Nursery teachers, librarians and travelling storytellers need a portable story-card theatre (kamishibai): a small table-top stage that one adult carries like a briefcase, with the cards inside. The teller opens it in front of the children, reads the text on the back of the pack, draws the front card out sideways to either hand and returns it behind the others. Open, the stage should frame the picture at both sides and above, so that eyes stay on it. Nothing may come loose or get lost.

It is used in heated rooms, wiped with a damp cloth, and opened about once a school day for ten years. Between uses it stands on a library shelf. The card sizes are the only standard that applies.

We expect to sell 300 a year. Making one, with bought parts, should cost no more than €70. The maker is a small woodworking firm with a lathe, steam bending, a laser cutter, saws, a CNC router, presses and a spray room. It buys hardware, sheet-metal work, mouldings, leather and textiles from outside.

| Target or limit | Value |
|---|---|
| Cards | 370 × 275 mm and 380 × 280 mm; packs to 20 mm thick and 0.8 kg |
| Picture seen by the audience | at least 310 × 220 mm |
| Card back seen by the teller | at least 280 × 200 mm |
| Shelf space, shut | 460 wide × 400 high × 90 mm deep |
| Empty mass | 2 kg at most |
| Pull on the carrying grip | 100 N |
| Tug on the closure | 50 N; stays shut, undamaged |
| Sideways tilt, shut, cards staying in | 30° |
| Table slope toward the audience, open | 5° without tipping |
| Life | 2,000 openings |

The designer's answer:

## What the stage has to carry

The stage and its pack may weigh 2.8 kg together. At the 1.7 kg I reach, they weigh 2.5 kg, or 25 N. A jerk of four times that gives 100 N on the grip, the pull asked. I take the closure's 50 N tug at its outer end, where the lever is longest.

## A slot with open ends

Cards must leave to either hand, so neither end can be closed for good. A box with one closed end would be stiffer, but it would serve one hand only. I use two windowed frames, 405 × 315 mm, joined by a rail at top and bottom. The rails set a slot 30 mm deep, enough for a 20 mm pack.

The bottom rail has a bed 382 mm long between lips 3 mm high, with 45° ramps. The lips hold the pack when the stage tilts, yet a drawn card rides over them. The height over the lips is 315 − 15 − 18 = 282 mm, which leaves 2 mm over the taller card.

The front window is 350 × 250 mm. It overlaps a centred 370 mm card by 10 mm at each side, and still by 4 mm when the card lies 6 mm off-centre. The rear window is 320 × 225 mm. Finger notches in the rear frame bare the card ends. They are 28 mm deep: at 22 mm, a 370 mm pack lying to one side would hide its other end by 1.5 mm, where now 4.5 mm of it shows. This leaves 14.5 mm of wood beside the rear window.

The ramps hold the cards in a tilt, but a hard swing could throw them out. So a bar, 34 × 54 mm, turns on a peg in each end of the top rail. Turned down for carrying, it spans the 30 mm slot and covers the top 29 mm of the shorter cards. Turned up, it leaves the slot free. A felt washer, squeezed from 2 to 1.6 mm, keeps it where it is set. A jerk of four times throws a 0.8 kg pack against one bar with 31 N. At 46 mm below the peg, this bends the 7.9 mm shank to 30 MPa at most; I expect beech to break near 100 MPa.

## Covering the front and framing the picture

| Cover | Result |
|---|---|
| One lifting lid | frames the picture above only |
| Two full-height doors | frame the sides only |
| **Flap above two doors** | frames all three sides; the doors also prop the body |

The flap is 56 mm deep at its ends and 130 mm in the middle, with a curved lower edge that the doors follow at a 3 mm gap. It swings over the top and leans on the handle about 14° past upright, where its weight holds it.

Each door is 201 mm wide. Opened to 140°, its tip stands 201 × sin 140° = 129 mm in front of the body, which is itself only 48 mm deep. The doors hang 0.8 mm above the table, so they swing freely; the body then leans 0.8/129, or 0.4°, onto their tips. The doors are opened before the flap.

## Locking three leaves at one point

| Closure | Result |
|---|---|
| Spring or magnet catches | one that resists 50 N needs more than 50 N at every opening, on a stage weighing 17 N |
| One turning plate outside | holds nothing firmly: a pulled door pushes the plate out, and the flap swings with it |
| **Two plates on one pivot, outside and inside** | tie all three leaves in one plane |

The flap turns about a level axis and the doors about upright ones. Tied in one plane, each blocks the others, and the body needs no keeper. The plates are 42 × 96 mm and cover the doors' inner corners by 53 mm. They clear the doors after about 93° of turn, either way.

A 50 N tug acts 186 mm below the flap's hinges. The doors can resist only as a couple between the plates, over 47 mm: 50 × 186/47 = 198 N. This settles three sizes:

- **Inner plate, 9 mm.** 198 N × 73 mm on a net section modulus of 400 mm³ gives 36 MPa. I expect birch plywood to break near 60 MPa.
- **Pivot, 25.8 mm.** A plain 6 mm dowel would see 198 × 79/21, over 700 MPa. Wide shoulders and two screws carry the load instead.
- **Screws, 4 × 30 mm.** With the shoulder bearing 16 mm above them, each takes 198 × 89/16/2 = 550 N. The outer plate is 15 mm thick, so that 11.6 mm of thread holds behind a closed face.

Felt round the pivot, squeezed from 2 to 1.6 mm, keeps the latch where it is set. The front window's top edge stops the inner plate at 126°. There the outer plate passes the handle by 3.7 mm when the flap lies back.

## One sheet thickness

The frames, leaves, slot bars and inner plate all come from 9 mm birch plywood, which stays flat in heated rooms. At 12 mm the frames and leaves would gain a third of their 1.3 kg and take the stage to 2.1 kg, over the limit. At 6 mm the 8 mm hinge screws would break through. One main sheet size and no special tooling also suit the €70 aim at 300 a year.

| Piece | Material | Process | What it asks of the shape |
|---|---|---|---|
| Front and rear frame | stained birch plywood, 9 mm | CNC router | round window corners, blind dowel holes |
| Flap, two doors | the same | CNC router, both faces | recess corners at cutter radius; one 45° bevel, which bares pale wood |
| Top rail | birch plywood | sawn, drilled in a jig | plain rectangle |
| Bottom rail | birch plywood | sawn, drilled, bed routed | ramps at the cutter's 45° |
| Latch plate, 15 mm; inner plate and slot bars, 9 mm | unstained birch plywood | routed, drilled | face grain lengthwise |
| Pivot | beech | turned, drilled in a jig | faced shoulders |
| Pegs of the slot bars | beech | turned | flat under the head |
| Handle | beech | routed, rounded over, drilled | grain along the grip |

All are varnished except the pivot and the pegs' shanks; glue faces stay bare. Whether the varnish bears ten years of the damp cloth, on the cut edges too, is still to be tested.

## Bought parts

- Six brass butt hinges, 25 × 20 mm, with 24 screws of 2 × 8 mm. Let in flush, they leave the shut leaves 1.6 mm off the frame.
- Eight fluted dowels, 6 × 40 mm.
- Two 4 × 35 mm handle screws and two 4 × 30 mm latch screws.
- Felt tape, 8 × 2 mm.
- Two self-adhesive felt washers, 14 × 8 × 2 mm.

## Order of assembly

1. Screw the handle to the top rail from below, while the screws can be reached.
2. Glue the dowels and both rails to the rear frame, then add the front frame.
3. Line the flap's hole with felt. Screw on the hinges, then hang the flap and doors while they stand open.
4. Glue the pivot into the outer plate and push it through the flap from the front.
5. Screw on the inner plate through the rear window.
6. Stick a felt washer on each end of the top rail. Put a slot bar over it and glue the peg into the rail, with a 1.6 mm gauge between bar and frame.

## Check against the brief

| Target | Verdict |
|---|---|
| Both card sizes, 20 mm pack | met: 7 and 2 mm of headroom; slot 30 mm, and still over 25 mm where the latch enters it if the shut leaves are pressed in |
| Drawn to either hand | to be tested: the notches bare the ends of a centred pack by 10.5 to 15.5 mm, and the far end of a 370 mm pack lying to one side by 4.5 mm, but from behind, where the front card is the farthest to reach |
| Picture and card back | met: 350 × 250 and 320 × 225 mm, where 310 × 220 and 280 × 200 mm are asked |
| Framed on three sides, nothing loose | framed: met; nothing loose: met with the slot bars turned down, by the sum for their pegs; the swing is still to be tried |
| Shelf space | met as drawn, without the feet: 434 × 350 × 74 mm over slot bars, handle and latch, within 460 × 400 × 90 mm |
| Mass | to be weighed with the changes: 1.7 kg as drawn, which leaves 0.3 kg for the feet and the stronger hinges |
| Grip, 100 N | to be tested; the grip sees 100 × 128/4/465 = 7 MPa, but the legs have short grain |
| Closure, 50 N | missed by the hinges' rating; sized as above, but the tug puts 31 N on a door hinge, well over the 1 kg a pair it is sold for; all six hinges, with their screws, must be a stronger type that bears this |
| 30° tilt | met at rest: only one end of the pack has to climb its ramp, so without friction it holds to arctan(190/(380 − 140)) = 38°; against a hard swing, a captive turning bar closes each slot end for carrying, which is still to be tested |
| 5° slope, open | met with the doors at about 140°: the centre of mass is over 100 mm behind their tips and under 200 mm high, so about 27°; doors swung flat to 180° no longer prop the body; the feet asked for below must then hold it |
| 2,000 openings | to be tested: felt and hinge screws |
| €70 | not costed; served by shared sheet, stock hardware and no tooling |

Weak spots, all still open; where no change is named, the buyer has yet to be asked:

- The handle leaves 18 mm for fingertips. One 10 mm taller would strike the turned latch.
- With the flap raised, the latch can be turned past its stop. Beyond about 130° it meets the handle, and it must be turned back before the flap shuts.
- Shut and empty, the stage tips forward at about 3°. Open, it is propped only toward the audience, and a light push slides or tips it. It could fall on a child, so the body needs non-slip feet that steady it in front and behind, open and shut, and still fit the shelf. On fixed feet as deep as the shelf, 17 N × 45/350, or about 2 N at the handle, would still tip it shut. Whether the feet fold out, and how they pass the doors, which swing 0.8 mm above the table, has still to be worked out.
- A slot bar left up keeps no cards in, and nothing reminds the teller to turn it down. Each bar needs a mark that shows while it is up.
- A door forced past its stop at 211° levers on its small hinge screws; the stronger hinges must bear this too.
- The latched front has a few millimetres of play.

The feet, the stronger hinges and the bars' marks aren't in the model that follows yet, and each holds up its release. Next:

1. Size the feet, then push the stage, open and shut.
2. Choose the hinges and tug the latch with 50 N.
3. Mark the slot bars, then swing a loaded stage with its slot barred.
4. Draw cards both ways past the notches.

design.py (build123d, millimetres) builds the pieces and their assembly, and ends with product, the parts list, where each made piece names the folder of its shop programs. Its other words: bodies: what moves as one, the first standing still; joins: how the copies of a body hold; joints: a tree, each at 0 in the pose drawn; after: joints that move first; holds_by: the pair that keeps a setting, or hand, or load; stops: copies that meet at the end of a range; order: each copy with the way it comes from, and how far; show: about six seconds of the product at work; carries: the load of its use; yearly: how many are made in a year; spec: the ratings, loads, sizes and flows of such a product.

FILE: design.py
"""Table-top story-card theatre: two frames and two rails, a flap, two doors, a turning latch and two slot bars."""
from build123d import *

# Body. Panels are drawn lying flat: x across, y up from the table, z through the board.
WIDTH, HEIGHT = 405, 315
PLY = 9  # frames, leaves, slot bars and inner latch plate
FRAME_BEVEL = 3
SLOT, RAIL = 30, 15  # rail section; leaves a slot for 370 x 275 or 380 x 280 story cards
BED_L, LIP = 382, 3  # the cards stand between two ramped lips of the bottom rail, which centre and keep them
FRONT_WINDOW = (350, 250)
FRONT_WINDOW_Y = 150  # its middle; its top edge stops the latch where the raised flap carries it clear of the handle
REAR_WINDOW, WINDOW_R = (320, 225), 15
NOTCH_L, NOTCH_DEPTH = 160, 28  # finger notches of the rear frame; bare even the far end of a short pack lying to one side
DOWEL_D, DOWEL_L, DOWEL_DEPTH = 6, 40, 6  # through a rail into both frames
DOWEL_CHAMFER, FLUTES, FLUTE_R = 1, 12, 0.4
DOWEL_X = [-144, -48, 48, 144]
RAIL_Y = [RAIL / 2, HEIGHT - RAIL / 2]

# Flap and doors
FLAP_END, FLAP_MIDDLE = 56, 130  # depth of the flap at its ends and in the middle
GAP, LEAF_BEVEL = 3, 4
DOOR_LIFT = 0.8  # the doors swing clear of the table, and the open stage leans on their tips

# Hinges: bought brass butts, 25 x 20
HINGE_L = 25  # length along the pin
HINGE_W = 20  # width, open flat
HINGE_T = 0.8  # leaf thickness
HINGE_K = 3.2  # knuckle diameter
HINGE_PIN = 1.6  # pin diameter
HINGE_N = 3  # knuckles
HINGE_HOLE = 2.3  # screw hole
HINGE_SINK = 3.9  # countersink diameter, 90 degrees
HINGE_HX = [6.0, 6.0]  # each hole of a leaf: from the pin's axis
HINGE_HY = [-8, 8]  # each hole of a leaf: along the pin, from the middle
TOP_HINGE_X, SIDE_HINGE_Y = 117.5, (50, 200)
RECESS_L, RECESS_W, RECESS_R = 26, 9.5, 2  # in leaf and frame alike
RECESS_DEPTH = HINGE_T  # the hinge lies flush, which leaves the most wood for its screws
HINGE_SCREW = (2, 8)
PILOT_D, PILOT_DEPTH = 1.4, 6
STAND_OFF = HINGE_K - 2 * RECESS_DEPTH  # shut leaves to front frame

# Latch. A 50 N pull on it makes the doors prise the plates apart with 200 N: the plates bear
# on the top of the pivot's shoulders, and two screws low in the pivot tie them together.
LATCH_W, LATCH_L = 42, 96
LATCH_T = 15  # outer plate, thick enough to hold the screws behind a closed face
LATCH_LEAD = 2  # chamfer toward the leaves, which leads the doors in between the plates
LATCH_PLAY = 0.6  # of the leaves between the plates
PIVOT_Y, PIVOT_FROM_END = 210, 15
PIVOT_HOLE = 29  # in the flap, covered by the plates
FELT_W, FELT_T, FELT_SQUEEZE = 8, 2, 0.4  # lines that hole and brakes the latch; drawn unsqueezed
PIVOT_D = PIVOT_HOLE - 2 * (FELT_T - FELT_SQUEEZE)
PIVOT_L = PLY + LATCH_PLAY  # from shoulder to shoulder
PIVOT_CHAMFER = 0.5  # leads into the felt and the outer plate
SPIGOT_HOLE = 5  # the pivot's spigot is glued through the outer plate and ends flush
GLUE_PLAY = 0.1
SPIGOT_D = SPIGOT_HOLE - GLUE_PLAY
LATCH_SCREW = (4, 30)  # from behind, through inner plate and pivot
LATCH_SCREWS = [(-6, -6), (6, -6)]  # from the pivot's axis; they also key the plates in line
LATCH_PILOT_DEPTH = 11

# Handle
HANDLE_CENTRES, HANDLE_H, HANDLE_BEND = 128, 35, 18
GRIP_W = 17
GRIP_T = 16  # front to back
HANDLE_SCREW = (4, 35)
HANDLE_PILOT_DEPTH = 18

# Slot bars. Each turns on a peg in the end of the top rail: down to keep the cards in, up to let them out.
BAR_W, BAR_L, BAR_R = 34, 54, 5  # wider than the slot, and short enough to turn clear of the open doors
BAR_BEVEL = 1
BAR_HOLE = 8.4
BAR_OFF = FELT_T - FELT_SQUEEZE  # from the frames' edges; a felt washer, drawn unsqueezed, brakes the bar
PEG_HOLE, PEG_DEPTH = 8, 20  # the peg is glued into the rail
PEG_D = PEG_HOLE - GLUE_PLAY
PEG_L = PEG_DEPTH + BAR_OFF + PLY  # up to its head
PEG_HEAD_D, PEG_HEAD_T = 14, 4

# Holes for the 4 mm screws of handle and latch; the heads lie sunk, clear of the cards
SCREW_PILOT, SCREW_HOLE, SCREW_SINK = 2.8, 4.5, 8.5

# Each hinge's place on a panel's edge; its x points out of the panel.
FLAP_HINGES = [Location((x, HEIGHT), 90) for x in (-TOP_HINGE_X, TOP_HINGE_X)]
LEFT_HINGES = [Location((-WIDTH / 2, y), 180) for y in SIDE_HINGE_Y]
RIGHT_HINGES = [Location((WIDTH / 2, y), 0) for y in SIDE_HINGE_Y]
HINGES = FLAP_HINGES + LEFT_HINGES + RIGHT_HINGES
PILOTS = [Pos(HINGE_K / 2 - x, y) for x, y in zip(HINGE_HX, HINGE_HY)]
DOWELS = [(x, y) for y in RAIL_Y for x in DOWEL_X]
HANDLE_X = [-HANDLE_CENTRES / 2, HANDLE_CENTRES / 2]
ON_TABLE = (Align.CENTER, Align.MIN)
STANDING = (Align.CENTER, Align.CENTER, Align.MIN)


def arc_radius(chord, rise):
    return (chord**2 / 4 + rise**2) / (2 * rise)


FLAP_R = arc_radius(WIDTH, FLAP_MIDDLE - FLAP_END)
FLAP_CENTRE = (0, HEIGHT - FLAP_MIDDLE + FLAP_R)
NOTCH_R = arc_radius(NOTCH_L, NOTCH_DEPTH)


def hinge_seats(hinges, floor, into):
    """Recesses with their floor at z = floor, and pilot holes that run on along z, up (1) or down (-1)."""
    with BuildPart() as seats:
        with BuildSketch(Plane.XY.offset(floor)):
            with Locations(*hinges):
                RectangleRounded(2 * RECESS_W, RECESS_L, RECESS_R)
        extrude(amount=-into * RECESS_DEPTH)
        with BuildSketch(Plane.XY.offset(floor)):
            with Locations(*hinges), Locations(*PILOTS):
                Circle(PILOT_D / 2)
        extrude(amount=into * PILOT_DEPTH)
    return seats.part


def make_flap():
    with BuildPart() as flap:
        with BuildSketch():
            Rectangle(WIDTH, HEIGHT, align=ON_TABLE)
            with Locations(FLAP_CENTRE):
                Circle(FLAP_R, mode=Mode.INTERSECT)
        extrude(amount=PLY)
        chamfer(flap.edges().group_by(Axis.Z)[-1], LEAF_BEVEL)
        with Locations((0, PIVOT_Y, PLY)):
            Hole(PIVOT_HOLE / 2)
        add(hinge_seats(FLAP_HINGES, RECESS_DEPTH, 1), mode=Mode.SUBTRACT)
    return flap.part


def door(side, hinges):
    with BuildPart() as leaf:
        with BuildSketch():
            with Locations((side * (WIDTH + GAP) / 4, DOOR_LIFT)):
                Rectangle((WIDTH - GAP) / 2, HEIGHT, align=ON_TABLE)
            with Locations(FLAP_CENTRE):
                Circle(FLAP_R + GAP, mode=Mode.SUBTRACT)
        extrude(amount=PLY)
        chamfer(leaf.edges().group_by(Axis.Z)[-1], LEAF_BEVEL)
        add(hinge_seats(hinges, RECESS_DEPTH, 1), mode=Mode.SUBTRACT)
    return leaf.part


def make_left_door():
    return door(-1, LEFT_HINGES)


def make_right_door():
    return door(1, RIGHT_HINGES)


def make_front_frame():
    with BuildPart() as frame:
        with BuildSketch():
            Rectangle(WIDTH, HEIGHT, align=ON_TABLE)
            with Locations((0, FRONT_WINDOW_Y)):
                RectangleRounded(*FRONT_WINDOW, WINDOW_R, mode=Mode.SUBTRACT)
        extrude(amount=PLY)
        chamfer(frame.faces().sort_by(Axis.Z)[-1].inner_wires()[0].edges(), FRAME_BEVEL)
        with Locations(*DOWELS):
            Hole(DOWEL_D / 2, DOWEL_DEPTH)
        add(hinge_seats(HINGES, PLY - RECESS_DEPTH, -1), mode=Mode.SUBTRACT)
    return frame.part


def make_rear_frame():
    with BuildPart() as frame:
        with BuildSketch():
            Rectangle(WIDTH, HEIGHT, align=ON_TABLE)
            with Locations((0, HEIGHT / 2)):
                RectangleRounded(*REAR_WINDOW, WINDOW_R, mode=Mode.SUBTRACT)
                with GridLocations(WIDTH + 2 * (NOTCH_R - NOTCH_DEPTH), 0, 2, 1):
                    Circle(NOTCH_R, mode=Mode.SUBTRACT)
        extrude(amount=PLY)
        chamfer(frame.edges().group_by(Axis.Z)[-1], FRAME_BEVEL)
        with Locations(*DOWELS):
            Hole(DOWEL_D / 2, DOWEL_DEPTH)
    return frame.part


def rail_blank(height):
    with BuildPart() as rail:
        with BuildSketch(Plane.XY.offset(-RAIL / 2)):
            Rectangle(WIDTH, SLOT)
        extrude(amount=height)
        with Locations(Plane.XZ), Locations(*[(x, 0) for x in DOWEL_X]):
            Hole(DOWEL_D / 2)
    return rail.part


def make_bottom_rail():
    with BuildPart() as rail:
        add(rail_blank(RAIL + LIP))
        with BuildSketch(Plane.XZ):
            with Locations((0, (RAIL + LIP) / 2)):
                Trapezoid(BED_L + 2 * LIP, LIP, 45, rotation=180)
        extrude(amount=SLOT / 2, both=True, mode=Mode.SUBTRACT)
    return rail.part


def make_top_rail():
    with BuildPart() as rail:
        add(rail_blank(RAIL))
        with Locations(*[Location((side * WIDTH / 2, 0, 0), (0, 90 * side, 0)) for side in (-1, 1)]):
            Hole(PEG_HOLE / 2, PEG_DEPTH + 1)  # with room for glue
        with Locations(*[Location((x, 0, -RAIL / 2), (180, 0, 0)) for x in HANDLE_X]):
            CounterSinkHole(SCREW_HOLE / 2, SCREW_SINK / 2, counter_sink_angle=90)
    return rail.part


def make_handle():
    left, right = HANDLE_X
    top = HANDLE_H - GRIP_W / 2
    with BuildPart() as handle:
        with BuildLine() as bow:
            FilletPolyline((left, 0), (left, top), (right, top), (right, 0), radius=HANDLE_BEND)
        with BuildSketch(Plane.XZ):
            with Locations((left, 0)):
                SlotOverall(GRIP_W, GRIP_T)
        sweep(path=bow.wire())
        with Locations(Plane.XZ), Locations(*[(x, 0) for x in HANDLE_X]):
            Hole(SCREW_PILOT / 2, HANDLE_PILOT_DEPTH)
    return handle.part


def plate_blank(thickness):
    """A latch plate with the side that faces the leaves up."""
    with BuildPart() as plate:
        with BuildSketch():
            with Locations((0, PIVOT_FROM_END - LATCH_L / 2)):
                Rectangle(LATCH_W, LATCH_L)
        extrude(amount=thickness)
        chamfer(plate.edges().group_by(Axis.Z)[-1], LATCH_LEAD)
    return plate.part


def make_latch_plate():
    with BuildPart() as plate:
        add(plate_blank(LATCH_T))
        with Locations((0, 0, LATCH_T)):
            Hole(SPIGOT_HOLE / 2)
            with Locations(*LATCH_SCREWS):
                Hole(SCREW_PILOT / 2, LATCH_PILOT_DEPTH)
    return plate.part


def make_inner_plate():
    with BuildPart() as plate:
        add(plate_blank(PLY))
        with Locations(*[Location(at, (180, 0, 0)) for at in LATCH_SCREWS]):
            CounterSinkHole(SCREW_HOLE / 2, SCREW_SINK / 2, counter_sink_angle=90)
    return plate.part


def make_pivot():
    with BuildPart() as pivot:
        Cylinder(PIVOT_D / 2, PIVOT_L, align=STANDING)
        Cylinder(SPIGOT_D / 2, PIVOT_L + LATCH_T, align=STANDING)
        rims = pivot.edges().group_by(Axis.Z)
        chamfer(rims[0] + rims[-1], PIVOT_CHAMFER)
        with Locations(*LATCH_SCREWS):
            Hole(SCREW_HOLE / 2)
    return pivot.part


def make_felt_lining():
    with BuildPart() as felt:
        Cylinder((PIVOT_HOLE - GLUE_PLAY) / 2, FELT_W)
        Hole(PIVOT_HOLE / 2 - FELT_T)
    return felt.part


def make_slot_bar():
    """A slot bar hanging from its peg's axis, with the side that faces the stage down."""
    with BuildPart() as bar:
        with BuildSketch():
            with Locations((0, (RAIL - BAR_L) / 2)):
                RectangleRounded(BAR_W, BAR_L, BAR_R)
        extrude(amount=PLY)
        chamfer(bar.edges().group_by(Axis.Z)[-1], BAR_BEVEL)
        Hole(BAR_HOLE / 2)
    return bar.part


def make_bar_peg():
    with BuildPart() as peg:
        Cylinder(PEG_D / 2, PEG_L, align=STANDING)
        with Locations((0, 0, PEG_L)):
            Cylinder(PEG_HEAD_D / 2, PEG_HEAD_T, align=STANDING)
        rims = peg.edges().group_by(Axis.Z)
        chamfer(rims[0] + rims[-1], PIVOT_CHAMFER)
    return peg.part


def make_bar_felt():
    with BuildPart() as felt:
        Cylinder(PEG_HEAD_D / 2, FELT_T, align=STANDING)
        Hole(PEG_HOLE / 2)
    return felt.part


def hinge_helper(side, knuckles):
    pitch = HINGE_L / HINGE_N
    leaf_w = HINGE_W / 2 - HINGE_K / 2 - 0.2
    with BuildPart() as leaf:
        with Locations((side * (HINGE_W - leaf_w) / 2, 0, HINGE_T / 2)):
            Box(leaf_w, HINGE_L, HINGE_T)
        fillet(leaf.edges().filter_by(Axis.Z).group_by(Axis.X)[-1 if side > 0 else 0], HINGE_T / 2)
        for k in knuckles:
            y = -HINGE_L / 2 + (k + 0.5) * pitch
            wide = pitch - 0.15 * (0 < k < HINGE_N - 1)  # play between the knuckles
            with Locations((side * (HINGE_K / 4 + 0.1), y, HINGE_T / 2)):
                Box(HINGE_K / 2 + 0.2, wide, HINGE_T)
            with Locations(Location((0, y, HINGE_K / 2), (90, 0, 0))):
                Cylinder(HINGE_K / 2, wide)
        with Locations(*[(side * x, y, HINGE_T) for x, y in zip(HINGE_HX, HINGE_HY)]):
            CounterSinkHole(HINGE_HOLE / 2, HINGE_SINK / 2, counter_sink_angle=90)
    return leaf.part


def make_hinge_fixed_leaf():
    with BuildPart() as leaf:
        add(hinge_helper(-1, range(0, HINGE_N, 2)))
        with Locations(Location((0, -HINGE_L / 2, HINGE_K / 2), (90, 0, 0)), Location((0, HINGE_L / 2, HINGE_K / 2), (90, 0, 0))):
            Cylinder(HINGE_PIN / 2 + 0.12, 0.8, mode=Mode.SUBTRACT)  # shows the pin's end
        with Locations(Location((0, 0, HINGE_K / 2), (90, 0, 0))):
            Cylinder(HINGE_PIN / 2, HINGE_L)  # the pin, pressed tight in this leaf
    return leaf.part


def make_hinge_moving_leaf():
    with BuildPart() as leaf:
        add(hinge_helper(1, range(1, HINGE_N, 2)))
        with Locations(Location((0, 0, HINGE_K / 2), (90, 0, 0))):
            Cylinder(HINGE_PIN / 2 + 0.03, HINGE_L, mode=Mode.SUBTRACT)
    return leaf.part


def make_wood_screw(d, length):
    with BuildPart() as screw:
        with BuildSketch(Plane.XZ):
            Polygon((0, 0), (0, -length), (d / 20, -length), (d / 2, 1.2 * d - length), (d / 2, -d / 2), (d, 0), align=None)
        revolve(axis=Axis.Z)
    return screw.part


def make_dowel():
    with BuildPart() as dowel:
        Cylinder(DOWEL_D / 2, DOWEL_L)
        chamfer(dowel.edges().filter_by(GeomType.CIRCLE), DOWEL_CHAMFER)
        with PolarLocations(DOWEL_D / 2, FLUTES, start_angle=180 / FLUTES):
            Cylinder(FLUTE_R, DOWEL_L, mode=Mode.SUBTRACT)
    return dowel.part


if __name__ == "__main__":
    face = Location(Plane.XZ)  # the front frame's front face; its z points at the audience
    leaves = face * Pos(0, 0, STAND_OFF)
    latch = leaves * Pos(0, PIVOT_Y, -LATCH_PLAY / 2)  # the pivot's inner shoulder
    middle = PLY + SLOT / 2
    # The top rail's left and right end; their z points out of the rail.
    ends = [Pos(0, middle, RAIL_Y[1]) * Rot(0, 0, turn) * Location(Plane.YZ) * Pos(0, 0, WIDTH / 2) for turn in (180, 0)]
    bar_felt, slot_bar, bar_peg = make_bar_felt(), make_slot_bar(), make_bar_peg()
    over = Rot(180, 0, 0)
    pins = [face * hinge * Pos(HINGE_K / 2, 0, STAND_OFF / 2) for hinge in HINGES]
    head_z = HINGE_T - HINGE_K / 2 + HINGE_SCREW[0] - HINGE_SINK / 2
    heads = [Pos(-x, y, head_z) for x, y in zip(HINGE_HX, HINGE_HY)]
    handle_head = HEIGHT - RAIL + SCREW_SINK / 2 - HANDLE_SCREW[0]
    latch_head = SCREW_SINK / 2 - LATCH_SCREW[0] - PLY
    dowel, latch_screw = make_dowel(), make_wood_screw(*LATCH_SCREW)
    fixed_leaf, moving_leaf = make_hinge_fixed_leaf(), make_hinge_moving_leaf()
    hinge_screw, handle_screw = make_wood_screw(*HINGE_SCREW), make_wood_screw(*HANDLE_SCREW)
    assembly = Compound(children=[
        face * Pos(0, 0, -PLY) * make_front_frame(),  # Front frame-1
        Pos(0, PLY + SLOT) * Rot(0, 0, 180) * face * make_rear_frame(),  # Rear frame-1
        Pos(0, middle, RAIL_Y[0]) * make_bottom_rail(),  # Bottom rail-1
        Pos(0, middle, RAIL_Y[1]) * make_top_rail(),  # Top rail-1
        *[face * Pos(x, y, -middle) * dowel for x, y in DOWELS],  # Dowel
        Pos(0, middle, HEIGHT) * face * make_handle(),  # Handle-1
        *[Pos(x, middle, handle_head) * over * handle_screw for x in HANDLE_X],  # Handle screw
        *[end * bar_felt for end in ends],  # Bar felt
        *[end * Pos(0, 0, BAR_OFF) * slot_bar for end in ends],  # Slot bar
        *[end * Pos(0, 0, -PEG_DEPTH) * bar_peg for end in ends],  # Bar peg
        leaves * make_flap(),  # Flap-1
        leaves * make_left_door(),  # Left door-1
        leaves * make_right_door(),  # Right door-1
        leaves * Pos(0, PIVOT_Y, PLY / 2) * make_felt_lining(),  # Felt lining-1
        latch * make_pivot(),  # Pivot-1
        latch * Pos(0, 0, PIVOT_L + LATCH_T) * Rot(0, 180, 0) * make_latch_plate(),  # Latch plate-1
        latch * Pos(0, 0, -PLY) * make_inner_plate(),  # Inner plate-1
        *[latch * Pos(x, y, latch_head) * over * latch_screw for x, y in LATCH_SCREWS],  # Latch screw
        *[pin * Pos(0, 0, -HINGE_K / 2) * fixed_leaf for pin in pins],  # Fixed hinge leaf
        *[pin * Rot(0, 180, 0) * Pos(0, 0, -HINGE_K / 2) * moving_leaf for pin in pins],  # Moving hinge leaf
        *[pin * head * hinge_screw for pin in pins for head in heads],  # Frame screw
        *[pin * over * head * hinge_screw for pin in pins for head in heads],  # Leaf screw
    ])


def copies(name, first, last):
    return [f"{name}-{n}" for n in range(first, last + 1)]


def hinged(leaf, first):
    """A leaf with the moving halves of its two hinges, and their screws."""
    return [leaf, *copies("Moving hinge leaf", first, first + 1), *copies("Leaf screw", 2 * first - 1, 2 * first + 2)]


STAINED = "mahogany"  # birch plywood with brown-stained faces, whose cut edges and bevels stay pale
PALE = "maple"  # unstained birch plywood
BUTT = {"bought": "brass butt hinge 25 x 20 x 0.8, 2 screws a leaf, 1 kg a pair", "material": "brass", "finish": "brass"}
SMALL_SCREW = {"bought": "WOOD {}x{}".format(*HINGE_SCREW), "finish": "brass"}  # brass-plated steel
PIN_X, PIN_Y, PIN_Z = (WIDTH + HINGE_K) / 2, -STAND_OFF / 2, HEIGHT + HINGE_K / 2
LATCH_FREE, LATCH_END = 110, 126.4  # clear of the doors; against the top of the front window
DOOR_OPEN, DOOR_END = 140, 210.8  # propping the stage; against the frame's edge
FLAP_OPEN = 194.2  # past centre, leaning on the handle
DOOR_SHUT, FLAP_SHUT = -0.45, -1.2  # stand-off taken up, against the front frame
FRONT, BACK, UP, DOWN = [0, -1, 0], [0, 1, 0], [0, 0, 1], [0, 0, -1]
LEFT, RIGHT = [-1, 0, 0], [1, 0, 0]

product = {
    "name": "Story-card theatre (kamishibai butai)",
    "yearly": 300,
    "pieces": {
        "Front frame": {"folder": "front_frame", "material": "plywood", "finish": STAINED},
        "Rear frame": {"folder": "rear_frame", "material": "plywood", "finish": STAINED},
        "Bottom rail": {"folder": "bottom_rail", "material": "plywood", "finish": PALE},
        "Top rail": {"folder": "top_rail", "material": "plywood", "finish": PALE},
        "Flap": {"folder": "flap", "material": "plywood", "finish": STAINED},
        "Left door": {"folder": "left_door", "material": "plywood", "finish": STAINED},
        "Right door": {"folder": "right_door", "material": "plywood", "finish": STAINED},
        "Latch plate": {"folder": "latch_plate", "material": "plywood", "finish": PALE},
        "Inner plate": {"folder": "inner_plate", "material": "plywood", "finish": PALE},
        "Pivot": {"folder": "pivot", "material": "beech", "finish": "beech"},
        "Handle": {"folder": "handle", "material": "beech", "finish": "beech"},
        "Slot bar": {"folder": "slot_bar", "material": "plywood", "finish": PALE},
        "Bar peg": {"folder": "bar_peg", "material": "beech", "finish": "beech"},
        "Dowel": {"bought": "wood dowel 6 x 40, beech, fluted", "material": "beech", "finish": "beech", "grams": 0.75},
        "Handle screw": {"bought": "WOOD {}x{}".format(*HANDLE_SCREW)},
        "Latch screw": {"bought": "WOOD {}x{}".format(*LATCH_SCREW)},
        "Felt lining": {"bought": f"self-adhesive wool felt tape {FELT_W} x {FELT_T}, cut to length", "material": "felt",
                        "finish": "white felt", "grams": 0.4},
        "Bar felt": {"bought": f"self-adhesive wool felt washer {PEG_HEAD_D} x {PEG_HOLE} x {FELT_T}", "material": "felt",
                     "finish": "white felt", "grams": 0.06},
        "Fixed hinge leaf": {**BUTT, "grams": 2.6},
        "Moving hinge leaf": {**BUTT, "grams": 1.9},
        "Frame screw": SMALL_SCREW,
        "Leaf screw": SMALL_SCREW,
    },

    "bodies": {
        "body": ["Front frame-1"],
        "flap": [*hinged("Flap-1", 1), "Felt lining-1"],
        "left door": hinged("Left door-1", 3),
        "right door": hinged("Right door-1", 5),
        "latch": ["Pivot-1", "Latch plate-1", "Inner plate-1", *copies("Latch screw", 1, 2)],
        "left bar": ["Slot bar-1"],
        "right bar": ["Slot bar-2"],
    },
    "joins": [
        *[[rail, frame, "glue"] for rail in ("Bottom rail-1", "Top rail-1") for frame in ("Front frame-1", "Rear frame-1")],
        *[[dowel, part, "glue"] for dowel in copies("Dowel", 1, 4) for part in ("Bottom rail-1", "Front frame-1", "Rear frame-1")],
        *[[dowel, part, "glue"] for dowel in copies("Dowel", 5, 8) for part in ("Top rail-1", "Front frame-1", "Rear frame-1")],
        ["Pivot-1", "Latch plate-1", "glue"],
        ["Felt lining-1", "Flap-1", "glue"],
        *[[piece, "Top rail-1", "glue"] for piece in copies("Bar felt", 1, 2) + copies("Bar peg", 1, 2)],
    ],
    "joints": [
        {"name": "latch", "type": "hinge", "on": "flap", "moves": "latch", "at": [0, -STAND_OFF, PIVOT_Y], "axis": FRONT,
         "range": [-LATCH_END, LATCH_END], "holds_by": ["Felt lining-1", "Pivot-1"]},
        # The latch alone frees the flap; the doors open first so that they prop the body while it rises.
        {"name": "flap", "type": "hinge", "on": "body", "moves": "flap", "at": [0, PIN_Y, PIN_Z], "axis": [-1, 0, 0],
         "range": [FLAP_SHUT, FLAP_OPEN], "after": {"latch": LATCH_FREE, "left door": DOOR_OPEN, "right door": DOOR_OPEN}},
        {"name": "left door", "type": "hinge", "on": "body", "moves": "left door", "at": [-PIN_X, PIN_Y, SIDE_HINGE_Y[0]], "axis": DOWN,
         "range": [DOOR_SHUT, DOOR_END], "after": {"latch": LATCH_FREE}},
        {"name": "right door", "type": "hinge", "on": "body", "moves": "right door", "at": [PIN_X, PIN_Y, SIDE_HINGE_Y[0]], "axis": UP,
         "range": [DOOR_SHUT, DOOR_END], "after": {"latch": LATCH_FREE}},
        # The slot bars turn right round, so they have no stops.
        {"name": "left bar", "type": "hinge", "on": "body", "moves": "left bar", "at": [-WIDTH / 2, PLY + SLOT / 2, RAIL_Y[1]], "axis": LEFT,
         "range": [-180, 180], "holds_by": ["Bar felt-1", "Slot bar-1"]},
        {"name": "right bar", "type": "hinge", "on": "body", "moves": "right bar", "at": [WIDTH / 2, PLY + SLOT / 2, RAIL_Y[1]], "axis": RIGHT,
         "range": [-180, 180], "holds_by": ["Bar felt-2", "Slot bar-2"]},
    ],
    "stops": [
        {"joint": "latch", "at": -LATCH_END, "between": ["Inner plate-1", "Front frame-1"]},
        {"joint": "latch", "at": LATCH_END, "between": ["Inner plate-1", "Front frame-1"]},
        {"joint": "flap", "at": FLAP_SHUT, "between": ["Flap-1", "Front frame-1"]},
        {"joint": "flap", "at": FLAP_OPEN, "between": ["Flap-1", "Handle-1"]},
        {"joint": "left door", "at": DOOR_SHUT, "between": ["Left door-1", "Front frame-1"]},
        {"joint": "left door", "at": DOOR_END, "between": ["Left door-1", "Front frame-1"]},
        {"joint": "right door", "at": DOOR_SHUT, "between": ["Right door-1", "Front frame-1"]},
        {"joint": "right door", "at": DOOR_END, "between": ["Right door-1", "Front frame-1"]},
    ],
    "order": [
        {"put": ["Rear frame-1"]},
        {"put": copies("Dowel", 1, 8), "from": FRONT, "travel": 10},
        {"put": ["Bottom rail-1"], "from": FRONT, "travel": 40},
        {"group": "carrier", "steps": [
            {"put": ["Top rail-1"]},
            {"put": ["Handle-1"], "from": UP, "travel": 10},
            {"put": copies("Handle screw", 1, 2), "from": DOWN, "travel": 40}]},
        {"put": ["@carrier"], "from": FRONT, "travel": 40},
        {"put": ["Front frame-1"], "from": FRONT, "travel": 10},
        {"put": copies("Fixed hinge leaf", 1, 6) + copies("Moving hinge leaf", 1, 6), "from": FRONT, "travel": 10},
        {"put": copies("Frame screw", 1, 12), "from": FRONT, "travel": 10},
        {"group": "crest", "steps": [
            {"put": ["Flap-1"]},
            {"put": ["Felt lining-1"], "from": FRONT, "travel": 15}]},
        {"put": ["@crest"], "from": FRONT, "travel": 20},
        {"put": ["Left door-1", "Right door-1"], "from": FRONT, "travel": 25},
        {"put": copies("Leaf screw", 1, 12), "from": BACK, "travel": 10},
        {"group": "button", "steps": [
            {"put": ["Latch plate-1"]},
            {"put": ["Pivot-1"], "from": BACK, "travel": 20}]},
        {"put": ["@button"], "from": FRONT, "travel": 15},
        # The latch is screwed together, and taken apart, through the rear window.
        {"put": ["Inner plate-1"], "from": BACK, "travel": 55},
        {"put": copies("Latch screw", 1, 2), "from": BACK, "travel": 75},
        {"put": ["Bar felt-1"], "from": LEFT, "travel": 10},
        {"put": ["Slot bar-1"], "from": LEFT, "travel": 15},
        {"put": ["Bar peg-1"], "from": LEFT, "travel": 40},
        {"put": ["Bar felt-2"], "from": RIGHT, "travel": 10},
        {"put": ["Slot bar-2"], "from": RIGHT, "travel": 15},
        {"put": ["Bar peg-2"], "from": RIGHT, "travel": 40},
    ],
    "show": [
        {"move": {"latch": LATCH_FREE}, "seconds": 1.5},
        {"move": {"left door": DOOR_OPEN, "right door": DOOR_OPEN}, "seconds": 2.5},
        {"move": {"flap": FLAP_OPEN}, "seconds": 2},
        {"move": {"left bar": 180, "right bar": 180}, "seconds": 1.5},
    ],
    "carries": [{"on": ["Bottom rail-1"], "newtons": 10}],  # a pack of cards

    "spec": {
        "size": [WIDTH + 2 * (BAR_OFF + PLY + PEG_HEAD_T), 3 * PLY + SLOT + STAND_OFF + LATCH_PLAY / 2 + LATCH_T, HEIGHT + HANDLE_H],
        "grams": 1700,
        "loads": [
            {"on": "Handle-1", "newtons": 100, "way": UP, "at": [0, PLY + SLOT / 2, HEIGHT + HANDLE_H - GRIP_W]},
            {"on": "Latch plate-1", "newtons": 50, "way": FRONT,
             "at": [0, -STAND_OFF - PLY - LATCH_PLAY / 2, PIVOT_Y + PIVOT_FROM_END - LATCH_L + LATCH_LEAD]},
        ],
    },
}
